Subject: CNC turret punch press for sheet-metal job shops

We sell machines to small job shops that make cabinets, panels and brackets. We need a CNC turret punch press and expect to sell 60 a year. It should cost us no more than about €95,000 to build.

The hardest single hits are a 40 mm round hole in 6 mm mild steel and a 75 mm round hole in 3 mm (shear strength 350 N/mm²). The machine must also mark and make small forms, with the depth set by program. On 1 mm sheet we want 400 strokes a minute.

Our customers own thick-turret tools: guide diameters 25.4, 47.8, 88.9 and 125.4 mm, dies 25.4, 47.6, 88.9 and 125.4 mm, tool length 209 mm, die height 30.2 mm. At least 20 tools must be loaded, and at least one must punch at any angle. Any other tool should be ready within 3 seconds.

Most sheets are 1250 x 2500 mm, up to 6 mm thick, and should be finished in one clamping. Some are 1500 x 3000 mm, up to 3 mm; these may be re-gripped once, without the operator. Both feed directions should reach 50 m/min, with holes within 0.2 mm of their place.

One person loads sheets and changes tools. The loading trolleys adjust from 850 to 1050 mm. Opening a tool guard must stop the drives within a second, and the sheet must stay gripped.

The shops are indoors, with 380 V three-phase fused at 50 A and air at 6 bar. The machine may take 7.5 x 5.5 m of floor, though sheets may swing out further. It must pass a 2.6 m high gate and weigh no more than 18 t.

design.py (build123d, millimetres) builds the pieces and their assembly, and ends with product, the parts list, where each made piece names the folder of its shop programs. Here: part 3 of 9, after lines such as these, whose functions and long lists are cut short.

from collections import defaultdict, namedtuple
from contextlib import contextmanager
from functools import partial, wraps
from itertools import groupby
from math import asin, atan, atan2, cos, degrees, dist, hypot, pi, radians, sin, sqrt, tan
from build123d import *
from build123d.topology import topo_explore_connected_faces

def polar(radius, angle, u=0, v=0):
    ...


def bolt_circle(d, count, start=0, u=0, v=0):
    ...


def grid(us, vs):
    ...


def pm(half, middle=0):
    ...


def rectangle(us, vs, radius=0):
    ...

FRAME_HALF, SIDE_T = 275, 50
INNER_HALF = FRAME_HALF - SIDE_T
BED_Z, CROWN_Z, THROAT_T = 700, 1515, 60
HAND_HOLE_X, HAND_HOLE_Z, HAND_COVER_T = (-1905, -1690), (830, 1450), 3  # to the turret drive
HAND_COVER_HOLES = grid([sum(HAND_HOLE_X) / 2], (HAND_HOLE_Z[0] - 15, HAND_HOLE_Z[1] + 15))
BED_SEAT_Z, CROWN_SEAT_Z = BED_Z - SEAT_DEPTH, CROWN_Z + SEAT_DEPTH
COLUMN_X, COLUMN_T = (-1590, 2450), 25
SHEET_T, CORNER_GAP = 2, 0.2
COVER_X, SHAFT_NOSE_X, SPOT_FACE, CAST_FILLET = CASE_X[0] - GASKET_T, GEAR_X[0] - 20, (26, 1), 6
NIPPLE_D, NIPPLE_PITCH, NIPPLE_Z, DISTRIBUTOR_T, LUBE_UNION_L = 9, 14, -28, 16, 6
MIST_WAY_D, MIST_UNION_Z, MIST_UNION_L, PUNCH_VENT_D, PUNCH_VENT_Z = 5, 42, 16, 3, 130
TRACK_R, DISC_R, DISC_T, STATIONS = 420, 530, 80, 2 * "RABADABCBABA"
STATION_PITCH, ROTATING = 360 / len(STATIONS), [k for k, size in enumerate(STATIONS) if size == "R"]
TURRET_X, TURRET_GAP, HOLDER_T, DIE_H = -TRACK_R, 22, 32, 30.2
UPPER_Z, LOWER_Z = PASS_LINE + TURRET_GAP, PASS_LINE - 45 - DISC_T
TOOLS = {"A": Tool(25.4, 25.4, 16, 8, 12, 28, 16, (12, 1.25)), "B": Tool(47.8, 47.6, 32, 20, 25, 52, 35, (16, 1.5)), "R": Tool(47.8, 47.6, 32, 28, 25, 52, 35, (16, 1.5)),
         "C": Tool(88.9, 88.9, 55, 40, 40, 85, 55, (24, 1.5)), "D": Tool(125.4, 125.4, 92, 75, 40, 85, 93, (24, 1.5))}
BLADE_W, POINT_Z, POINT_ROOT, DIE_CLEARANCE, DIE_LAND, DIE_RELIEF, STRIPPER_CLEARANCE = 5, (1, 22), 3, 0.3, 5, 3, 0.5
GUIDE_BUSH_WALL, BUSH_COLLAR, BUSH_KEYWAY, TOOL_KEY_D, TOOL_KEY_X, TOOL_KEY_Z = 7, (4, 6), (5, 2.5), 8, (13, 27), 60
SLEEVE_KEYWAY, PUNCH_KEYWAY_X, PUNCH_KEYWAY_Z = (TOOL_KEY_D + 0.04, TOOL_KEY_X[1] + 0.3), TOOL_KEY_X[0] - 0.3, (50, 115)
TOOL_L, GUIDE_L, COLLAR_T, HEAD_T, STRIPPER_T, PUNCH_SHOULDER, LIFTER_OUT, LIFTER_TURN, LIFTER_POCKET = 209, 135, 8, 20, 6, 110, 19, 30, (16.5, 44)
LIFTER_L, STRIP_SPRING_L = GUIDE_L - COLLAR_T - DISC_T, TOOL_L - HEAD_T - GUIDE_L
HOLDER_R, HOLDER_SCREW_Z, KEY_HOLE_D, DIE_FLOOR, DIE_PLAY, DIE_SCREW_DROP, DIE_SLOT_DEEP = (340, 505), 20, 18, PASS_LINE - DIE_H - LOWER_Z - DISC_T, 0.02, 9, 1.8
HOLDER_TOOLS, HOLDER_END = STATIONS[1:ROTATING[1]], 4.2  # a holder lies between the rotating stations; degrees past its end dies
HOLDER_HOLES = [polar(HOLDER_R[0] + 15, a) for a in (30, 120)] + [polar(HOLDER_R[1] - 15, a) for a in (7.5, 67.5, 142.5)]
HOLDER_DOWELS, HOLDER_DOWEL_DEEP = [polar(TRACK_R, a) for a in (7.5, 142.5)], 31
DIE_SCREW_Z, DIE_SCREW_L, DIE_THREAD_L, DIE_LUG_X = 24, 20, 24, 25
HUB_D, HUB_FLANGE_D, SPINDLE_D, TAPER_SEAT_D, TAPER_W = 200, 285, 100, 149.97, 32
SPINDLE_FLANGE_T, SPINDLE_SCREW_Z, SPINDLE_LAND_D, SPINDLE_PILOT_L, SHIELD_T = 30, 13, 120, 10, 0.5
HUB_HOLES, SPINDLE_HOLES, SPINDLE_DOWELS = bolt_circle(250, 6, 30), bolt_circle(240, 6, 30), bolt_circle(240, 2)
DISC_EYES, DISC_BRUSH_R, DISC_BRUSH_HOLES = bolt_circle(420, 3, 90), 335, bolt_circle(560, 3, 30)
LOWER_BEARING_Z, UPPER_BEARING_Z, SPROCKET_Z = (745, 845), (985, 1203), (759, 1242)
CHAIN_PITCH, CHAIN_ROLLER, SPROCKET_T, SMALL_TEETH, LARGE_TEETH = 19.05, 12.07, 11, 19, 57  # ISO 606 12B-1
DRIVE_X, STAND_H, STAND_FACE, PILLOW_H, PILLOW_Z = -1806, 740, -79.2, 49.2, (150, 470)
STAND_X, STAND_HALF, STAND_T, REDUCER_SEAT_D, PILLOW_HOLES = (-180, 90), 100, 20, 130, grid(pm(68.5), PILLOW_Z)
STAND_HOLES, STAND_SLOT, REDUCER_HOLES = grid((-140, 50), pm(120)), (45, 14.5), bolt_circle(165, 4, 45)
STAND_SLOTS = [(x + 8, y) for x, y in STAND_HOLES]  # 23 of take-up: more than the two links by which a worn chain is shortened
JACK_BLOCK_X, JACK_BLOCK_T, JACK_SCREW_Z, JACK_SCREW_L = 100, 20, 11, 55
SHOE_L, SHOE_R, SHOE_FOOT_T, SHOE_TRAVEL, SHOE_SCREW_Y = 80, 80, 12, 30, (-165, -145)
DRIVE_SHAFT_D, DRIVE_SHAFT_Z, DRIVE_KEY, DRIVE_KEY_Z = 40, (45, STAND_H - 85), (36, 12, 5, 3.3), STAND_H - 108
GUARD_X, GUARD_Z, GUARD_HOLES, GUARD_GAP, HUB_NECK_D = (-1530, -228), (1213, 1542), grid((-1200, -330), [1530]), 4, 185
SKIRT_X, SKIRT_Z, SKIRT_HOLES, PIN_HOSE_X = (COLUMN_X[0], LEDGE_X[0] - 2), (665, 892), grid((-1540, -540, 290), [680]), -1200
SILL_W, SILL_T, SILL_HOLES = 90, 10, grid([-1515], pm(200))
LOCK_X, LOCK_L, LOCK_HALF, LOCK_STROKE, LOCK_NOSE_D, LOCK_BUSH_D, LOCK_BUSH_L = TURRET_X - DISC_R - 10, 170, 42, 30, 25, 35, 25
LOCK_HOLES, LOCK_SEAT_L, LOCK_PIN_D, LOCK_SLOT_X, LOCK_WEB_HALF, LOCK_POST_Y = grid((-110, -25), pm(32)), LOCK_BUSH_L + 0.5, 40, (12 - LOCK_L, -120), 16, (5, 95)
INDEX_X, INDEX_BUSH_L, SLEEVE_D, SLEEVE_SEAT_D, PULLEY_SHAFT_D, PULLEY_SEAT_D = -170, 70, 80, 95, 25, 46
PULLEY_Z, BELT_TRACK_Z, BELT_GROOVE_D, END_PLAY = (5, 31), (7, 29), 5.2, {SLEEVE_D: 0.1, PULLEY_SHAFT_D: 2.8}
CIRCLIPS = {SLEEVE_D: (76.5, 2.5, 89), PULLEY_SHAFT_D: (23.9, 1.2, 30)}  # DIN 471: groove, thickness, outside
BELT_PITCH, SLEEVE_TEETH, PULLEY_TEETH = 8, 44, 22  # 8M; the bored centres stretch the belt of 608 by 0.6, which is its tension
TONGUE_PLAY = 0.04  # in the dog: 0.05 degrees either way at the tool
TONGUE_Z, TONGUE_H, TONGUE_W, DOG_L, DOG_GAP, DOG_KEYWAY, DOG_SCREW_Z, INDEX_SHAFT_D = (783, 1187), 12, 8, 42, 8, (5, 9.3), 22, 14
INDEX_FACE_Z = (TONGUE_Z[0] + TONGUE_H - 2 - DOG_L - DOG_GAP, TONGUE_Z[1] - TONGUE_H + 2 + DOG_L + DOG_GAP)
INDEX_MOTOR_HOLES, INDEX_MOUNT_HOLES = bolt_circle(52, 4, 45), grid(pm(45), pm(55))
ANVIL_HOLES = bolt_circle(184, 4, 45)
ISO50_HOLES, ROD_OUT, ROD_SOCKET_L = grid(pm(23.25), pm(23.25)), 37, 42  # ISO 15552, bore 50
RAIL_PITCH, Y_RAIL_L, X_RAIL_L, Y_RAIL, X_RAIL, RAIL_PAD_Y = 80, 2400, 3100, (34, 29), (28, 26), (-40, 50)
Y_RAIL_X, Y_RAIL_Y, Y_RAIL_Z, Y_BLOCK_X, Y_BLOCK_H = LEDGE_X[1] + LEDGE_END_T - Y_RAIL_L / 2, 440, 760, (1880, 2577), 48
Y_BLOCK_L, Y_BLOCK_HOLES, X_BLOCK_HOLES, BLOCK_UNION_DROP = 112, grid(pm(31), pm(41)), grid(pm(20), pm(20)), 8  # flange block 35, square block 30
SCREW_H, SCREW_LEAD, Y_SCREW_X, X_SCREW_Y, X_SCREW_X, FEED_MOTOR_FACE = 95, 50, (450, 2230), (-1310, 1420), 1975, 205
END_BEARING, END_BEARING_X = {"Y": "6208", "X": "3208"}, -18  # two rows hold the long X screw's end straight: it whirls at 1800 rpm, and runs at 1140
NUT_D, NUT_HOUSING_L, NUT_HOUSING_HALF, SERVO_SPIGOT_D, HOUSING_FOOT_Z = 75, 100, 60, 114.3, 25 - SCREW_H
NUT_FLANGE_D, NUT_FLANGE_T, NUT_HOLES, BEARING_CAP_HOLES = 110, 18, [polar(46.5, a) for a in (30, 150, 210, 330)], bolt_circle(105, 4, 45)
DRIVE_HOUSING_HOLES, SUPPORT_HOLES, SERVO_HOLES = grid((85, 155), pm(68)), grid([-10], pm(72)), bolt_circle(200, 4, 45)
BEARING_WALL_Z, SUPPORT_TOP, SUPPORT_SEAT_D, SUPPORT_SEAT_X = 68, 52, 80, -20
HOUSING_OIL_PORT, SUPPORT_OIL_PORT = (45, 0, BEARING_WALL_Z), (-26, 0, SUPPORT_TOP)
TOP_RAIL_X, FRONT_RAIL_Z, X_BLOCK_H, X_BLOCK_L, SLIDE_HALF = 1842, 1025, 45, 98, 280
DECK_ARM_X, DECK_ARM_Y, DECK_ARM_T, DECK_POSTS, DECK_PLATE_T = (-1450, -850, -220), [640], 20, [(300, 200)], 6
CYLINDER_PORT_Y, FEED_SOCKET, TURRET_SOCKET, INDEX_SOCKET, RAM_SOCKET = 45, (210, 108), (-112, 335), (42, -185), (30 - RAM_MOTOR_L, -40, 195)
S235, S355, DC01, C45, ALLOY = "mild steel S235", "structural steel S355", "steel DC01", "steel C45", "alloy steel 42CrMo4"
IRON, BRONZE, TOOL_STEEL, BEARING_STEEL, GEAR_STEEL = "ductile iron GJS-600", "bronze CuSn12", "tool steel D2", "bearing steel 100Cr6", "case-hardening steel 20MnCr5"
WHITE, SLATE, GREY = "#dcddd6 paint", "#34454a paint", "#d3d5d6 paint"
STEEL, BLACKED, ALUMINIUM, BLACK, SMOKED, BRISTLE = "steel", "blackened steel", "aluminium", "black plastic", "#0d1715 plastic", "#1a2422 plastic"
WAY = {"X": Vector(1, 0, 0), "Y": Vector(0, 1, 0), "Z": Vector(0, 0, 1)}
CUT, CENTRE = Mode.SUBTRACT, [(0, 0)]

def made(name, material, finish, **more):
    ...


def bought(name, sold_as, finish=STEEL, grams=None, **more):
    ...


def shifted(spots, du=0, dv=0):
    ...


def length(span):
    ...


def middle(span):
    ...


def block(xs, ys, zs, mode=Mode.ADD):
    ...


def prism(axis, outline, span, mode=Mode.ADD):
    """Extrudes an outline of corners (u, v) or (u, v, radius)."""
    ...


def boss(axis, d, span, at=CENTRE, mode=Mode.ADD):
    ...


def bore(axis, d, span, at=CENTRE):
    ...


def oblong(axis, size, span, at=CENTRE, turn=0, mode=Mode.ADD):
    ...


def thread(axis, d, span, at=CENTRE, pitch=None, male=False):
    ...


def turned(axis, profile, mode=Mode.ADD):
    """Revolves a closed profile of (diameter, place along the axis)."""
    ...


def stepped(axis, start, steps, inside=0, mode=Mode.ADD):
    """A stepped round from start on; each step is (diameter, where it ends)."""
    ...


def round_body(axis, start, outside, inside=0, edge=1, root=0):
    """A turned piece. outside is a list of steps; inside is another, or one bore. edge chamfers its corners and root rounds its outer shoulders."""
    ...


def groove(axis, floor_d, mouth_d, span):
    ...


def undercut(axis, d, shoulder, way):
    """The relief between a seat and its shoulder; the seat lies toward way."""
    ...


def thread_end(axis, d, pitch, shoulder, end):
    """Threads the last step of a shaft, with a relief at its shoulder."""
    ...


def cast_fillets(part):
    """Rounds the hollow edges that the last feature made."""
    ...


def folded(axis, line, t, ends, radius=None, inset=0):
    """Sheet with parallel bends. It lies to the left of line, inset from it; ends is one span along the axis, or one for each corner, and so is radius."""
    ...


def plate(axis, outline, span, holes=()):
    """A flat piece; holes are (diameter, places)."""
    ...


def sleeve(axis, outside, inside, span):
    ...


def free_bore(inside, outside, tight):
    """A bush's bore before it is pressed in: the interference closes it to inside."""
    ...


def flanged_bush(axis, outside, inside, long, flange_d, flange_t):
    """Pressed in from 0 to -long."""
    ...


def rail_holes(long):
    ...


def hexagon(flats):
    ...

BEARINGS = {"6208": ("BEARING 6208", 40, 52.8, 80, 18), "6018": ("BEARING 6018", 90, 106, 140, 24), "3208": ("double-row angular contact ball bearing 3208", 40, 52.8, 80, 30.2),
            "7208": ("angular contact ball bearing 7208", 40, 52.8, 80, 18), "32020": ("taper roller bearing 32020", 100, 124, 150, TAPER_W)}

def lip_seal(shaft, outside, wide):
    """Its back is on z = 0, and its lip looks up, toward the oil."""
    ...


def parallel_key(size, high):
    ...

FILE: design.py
@bought("Mist union", "push-in union M10x1 taper for hose 6", "brass", 15)
def make_mist_union():
    with BuildPart() as part:
        prism("Z", hexagon(13), (0, MIST_UNION_L))
        thread("Z", 10, (0, -8), pitch=1, male=True)
        bore("Z", 4, (-8, MIST_UNION_L))
    return part.part


# ---------------------------------------------------------------- turret
def station(k):
    return Rot(0, 0, k * STATION_PITCH) * Pos(TRACK_R, 0, 0)


def disc_blank():
    """The disc with its hub bore, the seats of the lock bushes and those of the two rotating stations."""
    round_body("Z", 0, [(2 * DISC_R, DISC_T)], HUB_D, edge=2)
    with Locations((0, 0, DISC_T / 2)), PolarLocations(DISC_R, len(STATIONS)):
        Cylinder(LOCK_BUSH_D / 2, 2 * LOCK_SEAT_L, rotation=(0, 90, 0), mode=CUT)
    bore("Z", SLEEVE_SEAT_D, (0, DISC_T), station_spots("R"))
    bore("Z", PULLEY_SEAT_D, (0, DISC_T), station_spots("R", INDEX_X))
    thread("Z", 16, (DISC_T, DISC_T - 36), DISC_EYES)  # for eye bolts


def station_spots(size, out=0):
    return [polar(TRACK_R + out, k * STATION_PITCH) for k, s in enumerate(STATIONS) if s == size]


def lifter_offsets(size):
    return bolt_circle(TOOLS[size].guide + 2 * LIFTER_OUT, 2, LIFTER_TURN) if size in "CD" else CENTRE


def on_disc(k, spots):
    """Places about station 0, turned to station k."""
    return [polar(hypot(x, y), degrees(atan2(y, x)) + k * STATION_PITCH) for x, y in spots]


def lifter_spots():
    return [spot for k, size in enumerate(STATIONS) if size in "CD" for spot in on_disc(k, shifted(lifter_offsets(size), TRACK_R))]


def holder_spots(holes):
    return [spot for k in ROTATING for spot in on_disc(k + 1, holes)]


def bush_d(size):
    return round(TOOLS[size].guide + 2 * GUIDE_BUSH_WALL)


@made("Upper disc", C45, BLACKED)
def make_upper_disc():
    with BuildPart() as part:
        disc_blank()
        for size in "ABCD":
            bore("Z", bush_d(size), (0, DISC_T), station_spots(size))
            bore("Z", bush_d(size) + BUSH_COLLAR[0] + 1, (DISC_T - BUSH_COLLAR[1], DISC_T), station_spots(size))
        bore("Z", LIFTER_POCKET[0], (DISC_T - LIFTER_POCKET[1], DISC_T), lifter_spots())
        bore("Z", KEY_HOLE_D, (0, DISC_T), holder_spots(HOLDER_HOLES))  # the die holders' screws come out through these
        thread("Z", 12, (DISC_T, DISC_T - 36), HUB_HOLES)
    return part.part


@made("Lower disc", C45, BLACKED)
def make_lower_disc():
    with BuildPart() as part:
        disc_blank()
        for size in "ABCD":
            bore("Z", TOOLS[size].slug, (0, DISC_T), station_spots(size))
        thread("Z", 12, (0, 36), HUB_HOLES)
        thread("Z", 6, (DISC_T, DISC_T - 20), DISC_BRUSH_HOLES)
        thread("Z", 10, (DISC_T, DISC_T - 24), holder_spots(HOLDER_HOLES))
        bore("Z", 12, (DISC_T, DISC_T - HOLDER_DOWEL_DEEP - 4), holder_spots(HOLDER_DOWELS))
    return part.part


def die_slot_x(size):
    """The floor of a die's slot, from the die's middle; the set screw's tip bears on it and keys the die."""
    return TOOLS[size].die / 2 - DIE_SLOT_DEEP


def die_screw_mouth(size):
    """The radius at which the thread of a die's set screw begins."""
    return min(TRACK_R + TOOLS[size].die / 2 + DIE_THREAD_L, HOLDER_R[1])


@made("Die holder", ALLOY, BLACKED)
def make_die_holder():
    """It is clocked true to the lower disc's bore and screwed down; then the two are reamed together and dowelled.
    A set screw from the rim clamps each die and keys it by its slot; a freed die is lifted 18 and slides out under the upper disc."""
    with BuildPart() as part:
        with BuildSketch(Plane.XZ.rotated((0, 0, -HOLDER_END))):
            with Locations((middle(HOLDER_R), HOLDER_T / 2)):
                Rectangle(length(HOLDER_R), HOLDER_T)
        revolve(axis=Axis.Z, revolution_arc=(len(HOLDER_TOOLS) - 1) * STATION_PITCH + 2 * HOLDER_END)
        fillet(part.edges().filter_by(Axis.Z), 6)
        for k, size in enumerate(HOLDER_TOOLS):
            spot = [polar(TRACK_R, k * STATION_PITCH)]
            bore("Z", TOOLS[size].die + DIE_PLAY, (DIE_FLOOR, HOLDER_T), spot)  # turret die holder A to D
            bore("Z", TOOLS[size].slug, (0, DIE_FLOOR), spot)
            for d, span in ((8, (TRACK_R, HOLDER_R[1] + 1)), (9, (die_screw_mouth(size), HOLDER_R[1] + 1))):
                with Locations(Rot(0, 0, k * STATION_PITCH) * Pos(middle(span), 0, DIE_SCREW_Z)):
                    Cylinder(d / 2, length(span), rotation=(0, 90, 0), mode=CUT)  # M8, and the way to it
        bore("Z", 11, (0, HOLDER_T), HOLDER_HOLES)
        bore("Z", 18, (HOLDER_SCREW_Z, HOLDER_T), HOLDER_HOLES)
        bore("Z", 12, (0, HOLDER_T), HOLDER_DOWELS)
    return part.part


@made("Lock bush", BEARING_STEEL, STEEL)
def make_lock_bush():
    tight = 0.04
    with BuildPart() as part:
        round_body("X", -LOCK_BUSH_L, [(LOCK_BUSH_D + tight, 0)], free_bore(LOCK_NOSE_D, LOCK_BUSH_D, tight))
        turned("X", [(LOCK_NOSE_D, -4), (LOCK_NOSE_D + 3, 0), (LOCK_NOSE_D, 0)], CUT)
    return part.part


def spindle(pilot, steps, seat_end):
    """z = 0 under its flange; the two taper rollers sit between the last step and seat_end."""
    shoulder, seat, tip = steps[-1][1], SPINDLE_D + 0.02, seat_end + 22
    round_body("Z", -pilot, [*([(SPINDLE_D - 0.03, 0)] if pilot else []), (HUB_FLANGE_D, SPINDLE_FLANGE_T), *steps, (seat, seat_end - 5), (SPINDLE_D, tip)], edge=1.5)
    undercut("Z", SPINDLE_D, shoulder, 1)
    thread_end("Z", SPINDLE_D, 2, seat_end - 5, tip)  # KM20 thread
    bore("Z", 17.5, (0, SPINDLE_FLANGE_T), SPINDLE_HOLES)
    bore("Z", 26, (SPINDLE_SCREW_Z, SPINDLE_FLANGE_T), SPINDLE_HOLES)


@made("Lower spindle", C45, STEEL, threads=True)
def make_lower_spindle():
    with BuildPart() as part:
        spindle(SPINDLE_PILOT_L, [(SPINDLE_LAND_D, LOWER_BEARING_Z[0] - SHIELD_T - BED_SEAT_Z)], LOWER_BEARING_Z[1] + TAPER_W - BED_SEAT_Z)
    return part.part


@made("Upper spindle", C45, STEEL, threads=True)
def make_upper_spindle():
    with BuildPart() as part:
        spindle(0, [(180, 238), (SPINDLE_LAND_D, CROWN_SEAT_Z - UPPER_BEARING_Z[1] - TAPER_W)], CROWN_SEAT_Z - UPPER_BEARING_Z[0])
        bore("Z", 12, (0, SPINDLE_FLANGE_T), SPINDLE_DOWELS)
    return part.part


@bought("Grease shield", "Nilos ring 32020 XAV", "zinc steel", 35)
def make_grease_shield():
    with BuildPart() as part:
        turned("Z", [(SPINDLE_D + 0.1, 0), (122, 0), (123, -0.1), (146, -0.1), (146, -0.1 - SHIELD_T), (123, -0.1 - SHIELD_T), (122, -SHIELD_T), (SPINDLE_D + 0.1, -SHIELD_T)])
    return part.part


@bought("Hub seal", "radial shaft seal DIN 3760 A 120 x 150 x 12", "black rubber", 120, material="rubber NBR")
def make_hub_seal():
    return lip_seal(SPINDLE_LAND_D, 150, 12)


@bought("Hub end cap", "sealing end cap 150 x 12", "black rubber", 190, material="rubber NBR")
def make_hub_end_cap():
    with BuildPart() as part:
        round_body("Z", 0, [(150, 12)], [(0, 3), (144, 12)])
    return part.part


@made("Lower hub", IRON, STEEL)
def make_lower_hub():
    """z = 0 is the disc's underside."""
    flange, (low, high) = SPROCKET_Z[0] + SPROCKET_T - LOWER_Z, (z - LOWER_Z for z in LOWER_BEARING_Z)
    with BuildPart() as part:
        round_body("Z", low - 7, [(HUB_D - 0.06, flange), (HUB_FLANGE_D, 0), (HUB_D - 0.06, DISC_T)], [(TAPER_SEAT_D, low + TAPER_W), (138, high), (TAPER_SEAT_D, DISC_T)], edge=2)  # housing seats 32020
        bore("Z", 13.5, (flange, 0), HUB_HOLES)
    return part.part


@made("Upper hub", IRON, STEEL)
def make_upper_hub():
    """z = 0 is the disc's underside."""
    seat, (low, high) = SPROCKET_Z[1] - UPPER_Z, (z - UPPER_Z for z in UPPER_BEARING_Z)
    with BuildPart() as part:
        round_body("Z", 0, [(HUB_D - 0.06, DISC_T), (HUB_FLANGE_D, DISC_T + 20), (HUB_NECK_D, seat - 20), (HUB_FLANGE_D, seat), (HUB_D - 0.06, seat + SPROCKET_T)],
                   [(TAPER_SEAT_D, low + TAPER_W), (138, high), (TAPER_SEAT_D, seat + SPROCKET_T)], edge=2)  # housing seats 32020
        bore("Z", 13.5, (DISC_T, DISC_T + 20), HUB_HOLES)
        thread("Z", 12, (seat, seat - 20), HUB_HOLES)
    return part.part


def chain_radius(teeth):
    return CHAIN_PITCH / (2 * sin(pi / teeth))


def sprocket_teeth(teeth):
    r, seat = chain_radius(teeth), CHAIN_ROLLER / 2 + 0.05
    with BuildSketch() as sketch:
        Circle(r + 5)
        with PolarLocations(r, teeth):
            Circle(seat, mode=CUT)
            Polygon(polar(seat, -115), polar(10, -25, *polar(seat, -115)), polar(10, 25, *polar(seat, 115)), polar(seat, 115), align=None, mode=CUT)
    extrude(sketch.sketch, SPROCKET_T)


@made("Turret sprocket", C45, BLACKED)
def make_turret_sprocket():
    with BuildPart() as part:
        sprocket_teeth(LARGE_TEETH)
        bore("Z", HUB_D, (0, SPROCKET_T))
        bore("Z", 13.5, (0, SPROCKET_T), HUB_HOLES)
    return part.part


@bought("Drive sprocket", "sprocket 12B-1, 19 teeth, with taper clamp bush 2012 x 40", BLACKED, 1500)
def make_drive_sprocket():
    with BuildPart() as part:
        sprocket_teeth(SMALL_TEETH)
        boss("Z", 90, (0, 32))
        bore("Z", 40, (0, 32))
    return part.part


def loop(large, small, apart, span, mode=Mode.ADD):
    """The area that a band takes in round a wheel at the origin and a smaller one at x = -apart."""
    lean = 90 + degrees(asin((large - small) / apart))
    with BuildSketch(Plane.XY.offset(span[0])) as sketch:
        with BuildLine():
            ThreePointArc(polar(large, -lean), (large, 0), polar(large, lean))
            ThreePointArc(polar(small, lean, -apart), (-apart - small, 0), polar(small, -lean, -apart))
            for a in (lean, -lean):
                Line(polar(large, a), polar(small, a, -apart))
        make_face()
    extrude(sketch.sketch, length(span), dir=WAY["Z"], mode=mode)


@bought("Turret chain", "roller chain ISO 606 12B-1, 184 links, one of a matched pair", BLACKED, 4100)
def make_turret_chain():
    large, small, apart = chain_radius(LARGE_TEETH), chain_radius(SMALL_TEETH), TURRET_X - DRIVE_X
    lean = 90 + degrees(asin((large - small) / apart))
    rollers = [p for p in bolt_circle(2 * large, LARGE_TEETH) if p[0] > polar(large, lean)[0]]
    rollers += [p for p in bolt_circle(2 * small, SMALL_TEETH, 0, -apart) if p[0] < polar(small, lean, -apart)[0]]
    (x0, y0), (x1, y1) = polar(large, lean), polar(small, lean, -apart)
    count = round(dist((x0, y0), (x1, y1)) / CHAIN_PITCH)
    rollers += [(x0 + (x1 - x0) * k / count, side * (y0 + (y1 - y0) * k / count)) for k in range(4, count - 2) for side in (-1, 1)]
    with BuildPart() as part:
        for span in ((-3.9, -0.35), (SPROCKET_T + 0.35, SPROCKET_T + 3.9)):
            loop(large + 8, small + 8, apart, span)
            loop(large - 8, small - 8, apart, span, CUT)
        boss("Z", CHAIN_ROLLER, (-0.35, SPROCKET_T + 0.35), rollers)
    return part.part


@bought("Chain tensioner", "chain tensioner for 12B-1, polyethylene arc shoe on a slotted foot", "#2f6b45 plastic", 260)
def make_chain_tensioner():
    """Its rib runs between the link plates: it carries the flat-lying chain, and takes up what this one is longer than the other"""
    large, small = chain_radius(LARGE_TEETH), chain_radius(SMALL_TEETH)
    lean = asin((large - small) / (TURRET_X - DRIVE_X))
    y = -(COLUMN_X[0] - COLUMN_T - SHOE_L / 2 - DRIVE_X) * tan(lean) - (small + CHAIN_ROLLER / 2 + SHOE_R) / cos(lean)
    zs, back, slot = pm(15, SPROCKET_T / 2), y + SHOE_R / 2, (SHOE_SCREW_Y[0] - SHOE_TRAVEL, SHOE_SCREW_Y[1])
    with BuildPart() as part:
        boss("Z", 2 * SHOE_R, (0.3, SPROCKET_T + 0.3), [(-SHOE_L / 2, y)])
        boss("Z", 2 * SHOE_R - 8, zs, [(-SHOE_L / 2, y)])
        block((-SHOE_L, 0), (back, 0), zs, Mode.INTERSECT)
        block((-SHOE_FOOT_T, 0), (slot[0] - 12, back), zs)
        oblong("X", (length(slot) + 9, 9), (-SHOE_FOOT_T, 0), [(middle(slot), middle(zs))], mode=CUT)
    return part.part


@made("Anvil", C45, BLACKED)
def make_anvil():
    """Backs the lower disc under the punch; the slugs fall through it. It is ground to suit, for a gap of 0.1 under the turning disc."""
    with BuildPart() as part:
        round_body("Z", 0, [(216, 25), (146, LOWER_Z - BED_SEAT_Z - 0.1)], 96, edge=2, root=4)
        bore("Z", 13.5, (0, 25), ANVIL_HOLES)
    return part.part


def chain_guard():
    """One half of the box round the upper chain and its sprocket, z = 0 under its floor."""
    (left, right), wall, bend = GUARD_X, -FRAME_HALF - SHEET_T, 2 * SHEET_T
    folded("X", [(wall, length(GUARD_Z)), (wall, 0), (-1, 0)], SHEET_T, (left, right - bend))
    folded("Y", [(right - 50, 0), (right, 0), (right, CROWN_Z - GUARD_GAP - GUARD_Z[0])], SHEET_T, (wall + bend, -1))
    bore("Z", HUB_NECK_D + 2 * GUARD_GAP, (0, SHEET_T), [(TURRET_X, 0)])
    bore("Z", 6.6, (0, SHEET_T), SILL_HOLES[:1])
    bore("Y", 6.6, (wall, -FRAME_HALF), shifted(GUARD_HOLES, 0, -GUARD_Z[0]))


@made("Near chain guard", DC01, WHITE)
def make_near_chain_guard():
    with BuildPart() as part:
        chain_guard()
    return part.part


@made("Far chain guard", DC01, WHITE)
def make_far_chain_guard():
    with BuildPart() as part:
        chain_guard()
        mirror(about=Plane.XZ, mode=Mode.REPLACE)
        block((LOCK_X - 208, LOCK_X - 2), (0, LOCK_POST_Y[1] + 2), (0, SHEET_T), CUT)  # the lock post passes here
    return part.part


@made("Turret skirt", DC01, WHITE)
def make_turret_skirt():
    """Closes the throat under the deck, beside the lower chain; it is notched for disc, hoses and deck arms."""
    span, top, disc_half = pm(SHEET_T / 2), SKIRT_Z[1] + 20, round(sqrt(DISC_R ** 2 - FRAME_HALF ** 2)) + GUARD_GAP + 1
    notches = [(pm(disc_half, TURRET_X), (LOWER_Z - GUARD_GAP, top)), (pm(14, PIN_HOSE_X), (LOWER_Z - GUARD_GAP, top)),
               *((pm(DECK_ARM_T / 2 + 6, x), (SKIRT_Z[0] - 20, BED_Z - GUARD_GAP)) for x in DECK_ARM_X)]
    with BuildPart() as part:
        prism("Y", rectangle(SKIRT_X, SKIRT_Z, 4), span)
        for xs, zs in notches:
            prism("Y", rectangle(xs, zs, 4), span, CUT)
        bore("Y", 6.6, span, SKIRT_HOLES)
    return part.part


@made("Hand hole cover", DC01, WHITE)
def make_hand_hole_cover():
    """Keeps hands in a service box from the chains and their sprockets"""
    xs, zs = (pm(length(span) / 2 + lap, middle(span)) for span, lap in ((HAND_HOLE_X, 12), (HAND_HOLE_Z, 30)))
    return plate("Y", rectangle(xs, zs, 20), pm(HAND_COVER_T / 2), [(6.6, HAND_COVER_HOLES)])


@made("Column sill", S235, WHITE)
def make_column_sill():
    """Closes the gap between the turret column and the deck or the chain guards, and carries them."""
    with BuildPart() as part:
        block((0, SILL_W), pm(INNER_HALF - 1), (-SILL_T, 0))
        thread("Z", 6, (0, -SILL_T), shifted(SILL_HOLES, -COLUMN_X[0]))
    return part.part


# ---------------------------------------------------------------- turret drive, about its upright shaft
def drive_stand_casting(stock=0):
    """A foot, a ribbed upright with a pad for each pillow block, and a shelf for the gear motor."""
    back, top, web = STAND_FACE - 25, STAND_H + STAND_T + stock, STAND_T + 5
    pads = [corner for z in PILLOW_Z for corner in ((STAND_FACE, z - 30, 10), (stock - PILLOW_H, z - 30), (stock - PILLOW_H, z + 30), (STAND_FACE, z + 30, 10))]
    with BuildPart() as part:
        prism("Z", rectangle(STAND_X, pm(150), 10), (-stock, STAND_T + stock))
        prism("Y", [(STAND_X[0], 0), (STAND_X[1], 0), (STAND_X[1], web), (STAND_FACE, web, 10), *pads, (STAND_FACE, STAND_H, 10), (85, STAND_H), (85, top),
                    (back - 35, top), (back - 35, STAND_H), (back, STAND_H, 10), (back, web, 10), (STAND_X[0], web)], pm(STAND_HALF))
        prism("Y", [(STAND_FACE - 5, web), (STAND_FACE - 5, STAND_H), (back - 25, STAND_H), (back - 65, web)], pm(8))
        cast_fillets(part)
        bore("Z", REDUCER_SEAT_D - 4 * stock, (STAND_H, top))  # planetary square 142 mount
    return part.part


@made("Drive stand", IRON, SLATE)
def make_drive_stand():
    with BuildPart() as part:
        add(drive_stand_casting())
        oblong("Z", STAND_SLOT, (0, STAND_T), STAND_SLOTS, mode=CUT)  # the slots take up the chains
        thread("X", 12, (-PILLOW_H, -PILLOW_H - 36), PILLOW_HOLES)  # UCP 208 frame
        thread("Z", 10, (STAND_H + STAND_T, STAND_H), REDUCER_HOLES)
    return part.part


@made("Jack block", S235, WHITE)
def make_jack_block():
    with BuildPart() as part:
        block((0, JACK_BLOCK_T), pm(30), (0, 30))
        thread("X", 12, (JACK_BLOCK_T, 0), [(0, JACK_SCREW_Z)])
    return part.part


@made("Turret drive shaft", C45, STEEL)
def make_turret_drive_shaft():
    key_l, key_w, key_depth, _ = DRIVE_KEY
    with BuildPart() as part:
        round_body("Z", DRIVE_SHAFT_Z[0], [(DRIVE_SHAFT_D - 0.02, DRIVE_SHAFT_Z[1])], edge=1.5)
        oblong("X", (key_l, key_w - 0.03), (DRIVE_SHAFT_D / 2 - key_depth, DRIVE_SHAFT_D / 2), [(0, DRIVE_KEY_Z)], 90, CUT)
    return part.part


@bought("Drive key", "parallel key DIN 6885 A 12 x 8 x 36", grams=25)
def make_drive_key():
    return parallel_key(DRIVE_KEY, 8)

@bought("Pillow block", "pillow block bearing UCP 208", "#2d5a8a paint", 1400)
def make_pillow_block():
    with BuildPart() as part:
        block((-PILLOW_H, 18 - PILLOW_H), pm(92), pm(27))
        block((-PILLOW_H, 0), pm(48), pm(17))
        boss("Z", 96, pm(17))
        bore("Z", 53.1, pm(27))
        oblong("X", (21, 14), (-PILLOW_H, 18 - PILLOW_H), grid(pm(68.5), [0]), mode=CUT)
    return part.part


@bought("Pillow block insert", "pillow block bearing UCP 208", grams=500)
def make_pillow_block_insert():
    with BuildPart() as part:
        stepped("Z", -19, [(53, 30)], 40)
        thread("X", 8, (26.5, 19), [(0, 23)])
    return part.part


@bought("Turret coupling", "rigid clamp coupling 40 x 40 with keyway, 900 N m", BLACKED, 3300)
def make_turret_coupling():
    with BuildPart() as part:
        round_body("Z", -50, [(85, 50)], DRIVE_SHAFT_D)
        block((0, DRIVE_SHAFT_D / 2 + DRIVE_KEY[3]), pm(DRIVE_KEY[1] / 2), pm(50), CUT)
    return part.part


TURRET_MOTOR = "AC servo gear motor 380 V 4.4 kW, 28 N m, with multi-turn absolute encoder and planetary gearbox 142, 20:1"


@bought("Turret motor", TURRET_MOTOR, "black paint", 39000)
def make_turret_motor():
    with BuildPart() as part:
        prism("Z", rectangle(pm(71), pm(71), 10), (0, 15))
        stepped("Z", -12, [(129.96, 0), (140, 150)])
        prism("Z", rectangle(pm(90), pm(90), 20), (150, 390))
        boss("Z", 110, (390, 440))
        block((TURRET_SOCKET[0] - 14, -85), pm(14), pm(14, TURRET_SOCKET[1] + 28))
        boss("Z", 23, pm(7, TURRET_SOCKET[1] + 7), [(TURRET_SOCKET[0], 0)])
        bore("Z", 40.1, (-12, 80))
        bore("Z", 11, (0, 15), REDUCER_HOLES)
    return part.part


@bought("Turret motor shaft", TURRET_MOTOR, grams=1750)
def make_turret_motor_shaft():
    with BuildPart() as part:
        round_body("Z", -97, [(DRIVE_SHAFT_D, 79.9)])
        oblong("X", (70, DRIVE_KEY[1]), (15, 23), [(0, -57)], 90)
    return part.part


# ---------------------------------------------------------------- lock pins, about the pin's axis, x = 0 at the housing's front
def lock_post_outline(foot):
    tip = -LOCK_HALF if foot > 0 else LOCK_HALF
    return [(-5, tip), (-140, tip), (-140, -tip), (-140 - abs(foot) / 3, foot), (-5, foot)]


def lock_post(foot):
    """It stands between the chain's two runs. Its rebate is milled in the welded frame, from the spindle's seat, and locates the housing both ways."""
    with BuildPart() as part:
        prism("Y", lock_post_outline(foot), LOCK_POST_Y)
        block((-LOCK_L, 0), pm(LOCK_HALF), pm(LOCK_HALF), CUT)
        thread("Y", 10, (LOCK_HALF, LOCK_HALF + 26), LOCK_HOLES)
    return part.part


@made("Upper lock post", S235, WHITE)
def make_upper_lock_post():
    return lock_post(CROWN_Z - UPPER_Z - DISC_T / 2)


@made("Lower lock post", S235, WHITE)
def make_lower_lock_post():
    return lock_post(BED_Z - LOWER_Z - DISC_T / 2)


@made("Lock housing", IRON, SLATE)
def make_lock_housing():
    with BuildPart() as part:
        block((-LOCK_L, 0), pm(LOCK_HALF), pm(LOCK_HALF))
        bore("X", LOCK_PIN_D, (-LOCK_L, 0))
        for side in (-1, 1):
            block(LOCK_SLOT_X, (side * LOCK_WEB_HALF, side * LOCK_HALF), pm(LOCK_HALF), CUT)  # room for the cylinder's screws
        bore("X", 9, (-LOCK_L, LOCK_SLOT_X[0]), ISO50_HOLES)
        bore("Y", 11, pm(LOCK_HALF), LOCK_HOLES)
    return part.part


@made("Lock pin", GEAR_STEEL, STEEL, threads=True)
def make_lock_pin():
    back = 37 + LOCK_STROKE - LOCK_L
    with BuildPart() as part:
        round_body("X", back, [(LOCK_PIN_D - 0.04, 6), (LOCK_NOSE_D - 0.03, 32)])
        undercut("X", LOCK_NOSE_D, 6, 1)
        turned("X", [(LOCK_NOSE_D, 24), (LOCK_NOSE_D - 5, 32), (LOCK_NOSE_D, 32)], CUT)
        thread("X", 16, (back, back + ROD_SOCKET_L), pitch=1.5)
    return part.part


# ---------------------------------------------------------------- rotating stations, z = 0 on the disc's top face
def pulley_radius(teeth):
    return (BELT_PITCH * teeth / pi - 1.37) / 2


def belt_grooves(teeth):
    return bolt_circle(2 * pulley_radius(teeth) - 1.6, teeth)


def pulley_on_journal(teeth, d, start, below=(), above=(), inside=0):
    """A flanged pulley over a journal with its circlip groove; below and above are further steps."""
    floor_d, thick, _ = CIRCLIPS[d]
    tip_d, clip_z = 2 * pulley_radius(teeth), -INDEX_BUSH_L - END_PLAY[d]
    round_body("Z", start, [*below, (d - 0.05, PULLEY_Z[0]), (round(tip_d) + 9, PULLEY_Z[1]), *above], inside, edge=0.5)
    groove("Z", floor_d, d, (clip_z - thick - 0.15, clip_z))
    undercut("Z", d, PULLEY_Z[0], -1)
    bore("Z", BELT_GROOVE_D, PULLEY_Z, belt_grooves(teeth))  # 8M teeth, drilled through the flanges
    groove("Z", tip_d, round(tip_d) + 9, BELT_TRACK_Z)


def track_ring(inside, outside, span):
    """Cuts a ring about the turret's axis, given by its distances from the tongue's track."""
    r = TRACK_R + INDEX_X
    with BuildSketch(Plane.XY.offset(min(span))) as sketch:
        with Locations((-r, 0)):
            Circle(r + outside)
            Circle(r + inside, mode=CUT)
    extrude(sketch.sketch, length(span), mode=CUT)


def tongue(span):
    half = (TONGUE_W - TONGUE_PLAY) / 2
    track_ring(-20, -half, span)
    track_ring(half, 20, span)


@made("Sleeve bush", BRONZE, "bronze")
def make_sleeve_bush():
    with BuildPart() as part:
        flanged_bush("Z", SLEEVE_SEAT_D, SLEEVE_D, INDEX_BUSH_L, 112, PULLEY_Z[0])
    return part.part


@made("Pulley bush", BRONZE, "bronze")
def make_pulley_bush():
    with BuildPart() as part:
        flanged_bush("Z", PULLEY_SEAT_D, PULLEY_SHAFT_D, INDEX_BUSH_L, 60, PULLEY_Z[0])
    return part.part


@made("Punch sleeve", ALLOY, STEEL)
def make_punch_sleeve():
    with BuildPart() as part:
        pulley_on_journal(SLEEVE_TEETH, SLEEVE_D, 1 - DISC_T, inside=[(TOOLS["R"].guide, 0), (66, PULLEY_Z[1])])
        block((0, SLEEVE_KEYWAY[1]), pm(SLEEVE_KEYWAY[0] / 2), (-DISC_T, 0), CUT)
    return part.part


@made("Die sleeve", ALLOY, STEEL)
def make_die_sleeve():
    face = DIE_FLOOR + DIE_H
    with BuildPart() as part:
        pulley_on_journal(SLEEVE_TEETH, SLEEVE_D, 1 - DISC_T, above=[(90, face - 2)], inside=[(TOOLS["R"].slug, DIE_FLOOR), (TOOLS["R"].die + DIE_PLAY, face - 2)])  # turret die holder B
        block((-45, DIE_LUG_X), pm(45), (HOLDER_T, face), CUT)  # only the set screw's lug stands higher than the die holders, so that the die comes out
        thread("X", 8, (45, 20), [(0, face - DIE_SCREW_DROP)])
    return part.part


@made("Upper pulley shaft", ALLOY, STEEL)
def make_upper_pulley_shaft():
    tip = TONGUE_Z[1] - UPPER_Z - DISC_T
    with BuildPart() as part:
        pulley_on_journal(PULLEY_TEETH, PULLEY_SHAFT_D, 1 - DISC_T, above=[(PULLEY_SHAFT_D - 1, tip)])
        tongue((tip - TONGUE_H, tip))
    return part.part


@made("Lower pulley shaft", ALLOY, STEEL)
def make_lower_pulley_shaft():
    tip = TONGUE_Z[0] - LOWER_Z - DISC_T
    with BuildPart() as part:
        pulley_on_journal(PULLEY_TEETH, PULLEY_SHAFT_D, tip, below=[(PULLEY_SHAFT_D - 1, 1 - DISC_T)])
        tongue((tip, tip + TONGUE_H))
    return part.part


@bought("Brake washer", "wave spring washer 25 x 44 x 0.5, three waves, 3.6 high when free", BLACKED, 4)
def make_brake_washer():
    """Pressed by 0.8 it gives 280 N, whose friction holds a station at its angle while its tongue is out of the dog."""
    return sleeve("Z", 44, PULLEY_SHAFT_D, (0, END_PLAY[PULLEY_SHAFT_D]))


def circlip(shaft):
    groove, thick, outside = CIRCLIPS[shaft]
    with BuildPart() as part:
        stepped("Z", -thick, [(outside, 0)], groove)
        block((0, outside), pm(1.5), (-thick, 0), CUT)
    return part.part


@bought("Sleeve circlip", "spiral retaining ring 80 without lugs, for a DIN 471 groove", BLACKED, 30)
def make_sleeve_circlip():
    return circlip(SLEEVE_D)


@bought("Pulley circlip", "circlip DIN 471 25", BLACKED, 2)
def make_pulley_circlip():
    return circlip(PULLEY_SHAFT_D)


@bought("Index belt", "timing belt 608-8M-20", "black rubber", 70, material="rubber CR")
def make_index_belt():
    large, small, span = pulley_radius(SLEEVE_TEETH), pulley_radius(PULLEY_TEETH), pm(10, middle(BELT_TRACK_Z))
    with BuildPart() as part:
        loop(large + 2.6, small + 2.6, -INDEX_X, span)
        loop(large, small, -INDEX_X, span, CUT)
    return part.part


@made("Drive dog", ALLOY, BLACKED)
def make_drive_dog():
    """z = 0 on the gearbox's face. The stations' tongues run through its curved slot as the turret turns."""
    top = DOG_GAP + DOG_L
    with BuildPart() as part:
        round_body("Z", DOG_GAP, [(36, top)], INDEX_SHAFT_D, edge=0.5)
        block((0, DOG_KEYWAY[1]), pm(DOG_KEYWAY[0] / 2), (DOG_GAP, top), CUT)  # keyed hub 14
        track_ring(-TONGUE_W / 2, TONGUE_W / 2, (top - TONGUE_H, top))
        for end in (-1, 1):
            prism("Z", [(-3.3, 10 * end), (2.7, 10 * end), (6.5, 19 * end), (-7.5, 19 * end)], (top - TONGUE_H, top), CUT)
        thread("Y", 8, (18, 5), [(0, DOG_SCREW_Z)])
    return part.part


INDEX_MOTOR = "AC servo gear motor 400 W, 1.3 N m, with multi-turn absolute encoder and planetary gearbox 60, 10:1, backlash 3 arcmin"


@bought("Index motor", INDEX_MOTOR, "black paint", 2300)
def make_index_motor():
    with BuildPart() as part:
        stepped("Z", -70, [(60, 0), (39.97, 3)])
        prism("Z", rectangle(pm(30), pm(30), 8), (-205, -70))
        boss("Y", 17, (30, INDEX_SOCKET[0]), [(0, INDEX_SOCKET[1])])
        bore("Z", 14.1, (-40, 3))
        thread("Z", 5, (0, -10), INDEX_MOTOR_HOLES)
    return part.part


@bought("Index motor shaft", INDEX_MOTOR, grams=90)
def make_index_motor_shaft():
    with BuildPart() as part:
        boss("Z", INDEX_SHAFT_D, (-39.9, 35))
        block((0, 9), pm(DOG_KEYWAY[0] / 2), (10, 32))
    return part.part


@made("Index motor mount", C45, BLACKED)
def make_index_motor_mount():
    face = INDEX_FACE_Z[0] - BED_SEAT_Z
    with BuildPart() as part:
        prism("Z", rectangle(pm(58), pm(68), 10), (0, face + 10))
        stepped("Z", 0, [(70, face), (40, face + 10)], mode=CUT)  # planetary 60 mount
        bore("Z", 5.5, (face, face + 10), INDEX_MOTOR_HOLES)
        bore("Z", 9, (0, 15), INDEX_MOUNT_HOLES)
        bore("Z", 15, (15, face + 10), INDEX_MOUNT_HOLES)
    return part.part


@made("Index motor arm", S235, WHITE)
def make_index_motor_arm():
    return plate("Y", rectangle((-45, 25), (0, CROWN_Z - INDEX_FACE_Z[1])), (45, 70))


@made("Index motor plate", S235, WHITE)
def make_index_motor_plate():
    return plate("Z", rectangle((-50, 40), (-40, 75), 6), (-10, 0), [(40, CENTRE), (5.5, INDEX_MOTOR_HOLES)])  # planetary 60 mount


# ---------------------------------------------------------------- tool sets, z = 0 on the stripper's face
def cutting_shape(size, more, span, mode):
    if size == "R":
        oblong("Z", (TOOLS[size].point + more, BLADE_W + more), span, mode=mode)
    else:
        boss("Z", TOOLS[size].point + more, span, mode=mode)


def guide_bush(size):
    (more, high), (wide, deep), guide = BUSH_COLLAR, BUSH_KEYWAY, TOOLS[size].guide
    tight = 0.06 if size in "CD" else 0.04
    with BuildPart() as part:
        round_body("Z", 0, [(bush_d(size) + tight, DISC_T - high), (bush_d(size) + more, DISC_T)], free_bore(guide, bush_d(size), tight))  # thick turret bore A to D
        undercut("Z", bush_d(size), DISC_T - high, -1)
        block((0, guide / 2 + deep), pm(wide / 2), (0, DISC_T), CUT)
    return part.part


def punch_guide(size):
    tool = TOOLS[size]
    collar = round(tool.guide + (2 * LIFTER_OUT + 16 if size in "CD" else 16))
    with BuildPart() as part:
        round_body("Z", 1, [(tool.guide - 0.03, GUIDE_L - COLLAR_T), (collar, GUIDE_L)], [(tool.body + 6, STRIPPER_T), (tool.body, PUNCH_SHOULDER), (tool.stem + 1.5, GUIDE_L)], edge=0.5)
        undercut("Z", tool.guide, GUIDE_L - COLLAR_T, -1)
        if size == "R":
            bore("X", TOOL_KEY_D - 0.02, (0, tool.guide), [(0, TOOL_KEY_Z)])
    return part.part


def stripper(size):
    with BuildPart() as part:
        round_body("Z", 0, [(TOOLS[size].body + 6.05, STRIPPER_T)], edge=0.5)
        cutting_shape(size, STRIPPER_CLEARANCE, (0, STRIPPER_T), CUT)
    return part.part


def punch(size):
    tool, neck, top = TOOLS[size], TOOL_L - HEAD_T, TOOL_L - 2
    with BuildPart() as part:
        boss("Z", 2 * tool.body, (POINT_Z[1], POINT_Z[1] + 2))
        cutting_shape(size, 0, POINT_Z, Mode.ADD)
        fillet(part.faces().filter_by(Plane.XY).sort_by(Axis.Z)[1].inner_wires()[0].edges(), POINT_ROOT)
        boss("Z", tool.body - 0.03, (0, top), mode=Mode.INTERSECT)
        round_body("Z", POINT_Z[1], [(tool.body - 0.03, PUNCH_SHOULDER), (tool.stem, neck), (tool.thread[0], top)], root=0.6)
        thread_end("Z", *tool.thread, neck, top)
        bore("Z", MIST_WAY_D, (PUNCH_VENT_Z - PUNCH_VENT_D, top))
        bore("X", PUNCH_VENT_D, (-tool.stem / 2, 0), [(0, PUNCH_VENT_Z)])  # the oil mist leaves inside the guide
        if size == "R":
            oblong("X", (length(PUNCH_KEYWAY_Z), SLEEVE_KEYWAY[0]), (PUNCH_KEYWAY_X, tool.body), [(0, middle(PUNCH_KEYWAY_Z))], 90, CUT)
    return part.part


def punch_head(size):
    d, pitch = TOOLS[size].thread
    with BuildPart() as part:
        round_body("Z", -HEAD_T, [(TOOLS[size].head, 0)], edge=2)
        thread("Z", d, (-HEAD_T, 0), pitch=pitch)
    return part.part


def die(size):
    """z = 0 on its cutting face."""
    with BuildPart() as part:
        round_body("Z", -DIE_H, [(TOOLS[size].die, 0)])
        cutting_shape(size, DIE_CLEARANCE, (-DIE_LAND, 0), CUT)
        cutting_shape(size, DIE_RELIEF, (-DIE_H, -DIE_LAND), CUT)
        block((die_slot_x(size), TOOLS[size].die), pm(SLEEVE_KEYWAY[0] / 2), (-DIE_H, 0), CUT)
    return part.part


def punch_assembly(size):
    """The small round tools come from the tool maker with guide, head, stripping spring and lifter spring, and work like the made ones."""
    tool = TOOLS[size]
    with BuildPart() as part:
        stepped("Z", 0, [(tool.guide - 0.03, DISC_T), (bush_d(size) - 5, GUIDE_L - COLLAR_T), (bush_d(size), GUIDE_L), (tool.head - 3, TOOL_L - HEAD_T), (tool.head, TOOL_L)])
        chamfer(part.edges().sort_by(Axis.Z)[-1], 2)
        cutting_shape(size, STRIPPER_CLEARANCE, (0, STRIPPER_T), CUT)
        cutting_shape(size, 0, POINT_Z, Mode.ADD)
        bore("Z", MIST_WAY_D, (PUNCH_VENT_Z, TOOL_L))
    return part.part


@bought("Punch assembly A", "thick turret punch assembly, station A, round 8, with lifter and oil mist ways", grams=850)
def make_punch_assembly_a():
    return punch_assembly("A")


@bought("Punch assembly B", "thick turret punch assembly, station B, round 20, with lifter and oil mist ways", grams=2600)
def make_punch_assembly_b():
    return punch_assembly("B")


@made("Guide bush A", BEARING_STEEL, STEEL)
def make_guide_bush_a():
    return guide_bush("A")


@made("Guide bush B", BEARING_STEEL, STEEL)
def make_guide_bush_b():
    return guide_bush("B")


@made("Guide bush C", BEARING_STEEL, STEEL)
def make_guide_bush_c():
    return guide_bush("C")


@made("Guide bush D", BEARING_STEEL, STEEL)
def make_guide_bush_d():
    return guide_bush("D")


@made("Punch guide C", ALLOY, STEEL)
def make_punch_guide_c():
    return punch_guide("C")


@made("Punch guide D", ALLOY, STEEL)
def make_punch_guide_d():
    return punch_guide("D")


@made("Punch guide R", ALLOY, STEEL)
def make_punch_guide_r():
    return punch_guide("R")


@made("Stripper C", TOOL_STEEL, STEEL)
def make_stripper_c():
    return stripper("C")


@made("Stripper D", TOOL_STEEL, STEEL)
def make_stripper_d():
    return stripper("D")


@made("Stripper R", TOOL_STEEL, STEEL)
def make_stripper_r():
    return stripper("R")


@made("Punch C", TOOL_STEEL, STEEL, threads=True)
def make_punch_c():
    return punch("C")


@made("Punch D", TOOL_STEEL, STEEL, threads=True)
def make_punch_d():
    return punch("D")


@made("Punch R", TOOL_STEEL, STEEL, threads=True)
def make_punch_r():
    return punch("R")


@made("Die A", TOOL_STEEL, STEEL)
def make_die_a():
    return die("A")


@made("Die B", TOOL_STEEL, STEEL)
def make_die_b():
    return die("B")


@made("Die C", TOOL_STEEL, STEEL)
def make_die_c():
    return die("C")


@made("Die D", TOOL_STEEL, STEEL)
def make_die_d():
    return die("D")


@made("Die R", TOOL_STEEL, STEEL)
def make_die_r():
    return die("R")


@made("Punch head B", ALLOY, BLACKED, threads=True)
def make_punch_head_b():
    return punch_head("B")


@made("Punch head C", ALLOY, BLACKED, threads=True)
def make_punch_head_c():
    return punch_head("C")


@bought("Stripping spring B", "stack of 14 disc springs DIN 2093 A 50, free length 57.4", BLACKED, 480)
def make_stripping_spring_b():
    return sleeve("Z", 50, 25.4, (0, STRIP_SPRING_L))


@bought("Stripping spring C", "stack of 8 disc springs DIN 2093 A 80 on a hardened washer, free length 56.6", BLACKED, 1250)
def make_stripping_spring_c():
    return sleeve("Z", 80, 41, (0, STRIP_SPRING_L))


# A tool floats on its lifters, 1 to 5 higher than drawn according to its weight
@bought("Lifter spring B", "compression spring 4.5 x 64, free length 53, 6.6 N/mm", grams=115)
def make_lifter_spring_b():
    return sleeve("Z", 64, 55, (0, LIFTER_L))


@bought("Lifter spring C", "die spring ISO 10243 16 x 8, light load, free length 102, 7.8 N/mm", "#2e8b4f paint", 35)
def make_lifter_spring_c():
    return sleeve("Z", 16, 8, (-LIFTER_POCKET[1], LIFTER_L))


# ---------------------------------------------------------------- guides and screw drives of both feed axes
def rail_section(wide, high, play=0):
    half, waist = wide / 2 + play, 0.33 * wide + play
    side = [(half, -play), (half, 0.3 * high + play), (waist, 0.45 * high + play), (waist, 0.6 * high - play), (half, 0.75 * high - play), (half, high + play)]
    return side + [(-y, z) for y, z in reversed(side)]


def rail(wide, high, long):
    holes = grid(rail_holes(long), [0])
    with BuildPart() as part:
        prism("X", rail_section(wide, high), pm(long / 2))
        bore("Z", 9, (0, high), holes)
        bore("Z", 14, (15, high), holes)
    return part.part


@bought("Y rail", "linear guide 35, rail 2400 with two flange blocks", grams=15100)
def make_y_rail():
    return rail(*Y_RAIL, Y_RAIL_L)


@bought("Y block", "linear guide 35, rail 2400 with two flange blocks", BLACKED, 1550)
def make_y_block():
    with BuildPart() as part:
        block(pm(Y_BLOCK_L / 2), pm(34), (7.5, Y_BLOCK_H - 2))
        boss("X", NIPPLE_D, (0, Y_BLOCK_L / 2 + LUBE_UNION_L), [(0, Y_BLOCK_H - BLOCK_UNION_DROP)])
        block(pm(40), pm(50), (Y_BLOCK_H - 18, Y_BLOCK_H))
        prism("X", rail_section(*Y_RAIL, 0.04), pm(Y_BLOCK_L / 2), CUT)
        thread("Z", 10, (Y_BLOCK_H, Y_BLOCK_H - 18), Y_BLOCK_HOLES)
    return part.part


@bought("X rail", "linear guide 30, rail 3100 with two square blocks", grams=13700)
def make_x_rail():
    return rail(*X_RAIL, X_RAIL_L)


@bought("X block", "linear guide 30, rail 3100 with two square blocks", BLACKED, 900)
def make_x_block():
    with BuildPart() as part:
        block(pm(X_BLOCK_L / 2), pm(29), (6, X_BLOCK_H - 2))
        boss("X", NIPPLE_D, (0, X_BLOCK_L / 2 + LUBE_UNION_L), [(0, X_BLOCK_H - BLOCK_UNION_DROP)])
        block(pm(35), pm(30), (6, X_BLOCK_H))
        prism("X", rail_section(*X_RAIL, 0.04), pm(X_BLOCK_L / 2), CUT)
        thread("Z", 8, (X_BLOCK_H, X_BLOCK_H - 12), X_BLOCK_HOLES)
    return part.part


def ball_screw(axis, long):
    """x = 0 at the shoulder of the driven end."""
    with BuildPart() as part:
        stepped("X", -long - 22, [(40, END_BEARING_X + BEARINGS[END_BEARING[axis]][-1] - long), (50, 0), (40, 34), (30, 110)])
        thread("X", 40, (34, 50), pitch=1.5, male=True)  # KM8 thread
    return part.part


def ball_nut():
    with BuildPart() as part:
        stepped("X", -112, [(NUT_D - 0.03, 0), (NUT_FLANGE_D, NUT_FLANGE_T)], 50.1)
        boss("Y", NIPPLE_D, (NUT_D / 2, NUT_FLANGE_D / 2 + LUBE_UNION_L), [(NUT_FLANGE_T / 2, 0)])
        for side in (-1, 1):
            block((0, NUT_FLANGE_T), pm(NUT_FLANGE_D / 2), (side * 42.5, side * NUT_FLANGE_D / 2), CUT)
        bore("X", 11, (0, NUT_FLANGE_T), NUT_HOLES)
    return part.part


Y_SCREW, X_SCREW = "ground ball screw 50 x 50, 1780 long, with flange nut", "ground ball screw 50 x 50, 2730 long, with flange nut"


@bought("Y screw", Y_SCREW, grams=26000)
def make_y_screw():
    return ball_screw("Y", length(Y_SCREW_X))


@bought("Y nut", Y_SCREW, grams=3200)
def make_y_nut():
    return ball_nut()


@bought("X screw", X_SCREW, grams=39000)
def make_x_screw():
    return ball_screw("X", length(X_SCREW_Y))


@bought("X nut", X_SCREW, grams=3200)
def make_x_nut():
    return ball_nut()


def bearing_oil_port(x, y, top):
    thread("Z", 6, (top, top - 12), [(x, y)])
    bore("Z", 4, (0, top), [(x, y)])


def screw_drive_casting(stock=0):
    """A foot with a wall for the bearings and one for the motor, drawn from the sand foot first."""
    foot, deck, (left, right) = -SCREW_H - stock, HOUSING_FOOT_Z + 2, (1 - stock, FEED_MOTOR_FACE + stock)
    lean = 4 if stock else 0
    with BuildPart() as part:
        prism("Y", [(left - lean, foot), (right + lean, foot), (right, 88), (FEED_MOTOR_FACE - 22, 88), (FEED_MOTOR_FACE - 27, deck, 8), (62, deck, 8), (58, BEARING_WALL_Z), (left, BEARING_WALL_Z)], pm(100))
        prism("X", [(-90, foot), (90, foot), (86, 88, 10), (-86, 88, 10)], (left - lean, right + lean), Mode.INTERSECT)
    return part.part


@made("Screw drive housing", IRON, SLATE)
def make_screw_drive_housing():
    with BuildPart() as part:
        add(screw_drive_casting())
        stepped("X", 0, [(80, 36), (68, 70)], mode=CUT)  # housing seat for a pair of 7208
        bore("X", SERVO_SPIGOT_D, (FEED_MOTOR_FACE - 30, FEED_MOTOR_FACE))  # servo 180 input
        thread("X", 8, (1, 25), BEARING_CAP_HOLES)
        thread("X", 12, (FEED_MOTOR_FACE, FEED_MOTOR_FACE - 32), SERVO_HOLES)
        bore("Z", 13.5, (-SCREW_H, HOUSING_FOOT_Z), DRIVE_HOUSING_HOLES)
        bore("Z", SPOT_FACE[0], (HOUSING_FOOT_Z, HOUSING_FOOT_Z + 5), DRIVE_HOUSING_HOLES)
        bearing_oil_port(*HOUSING_OIL_PORT)
    return part.part


@made("Screw bearing cap", C45, BLACKED)
def make_screw_bearing_cap():
    with BuildPart() as part:
        round_body("X", -14, [(126, 1)], [(54, -2), (68, 0), (80.2, 1)])
        bore("X", 9, (-14, 1), BEARING_CAP_HOLES)
    return part.part
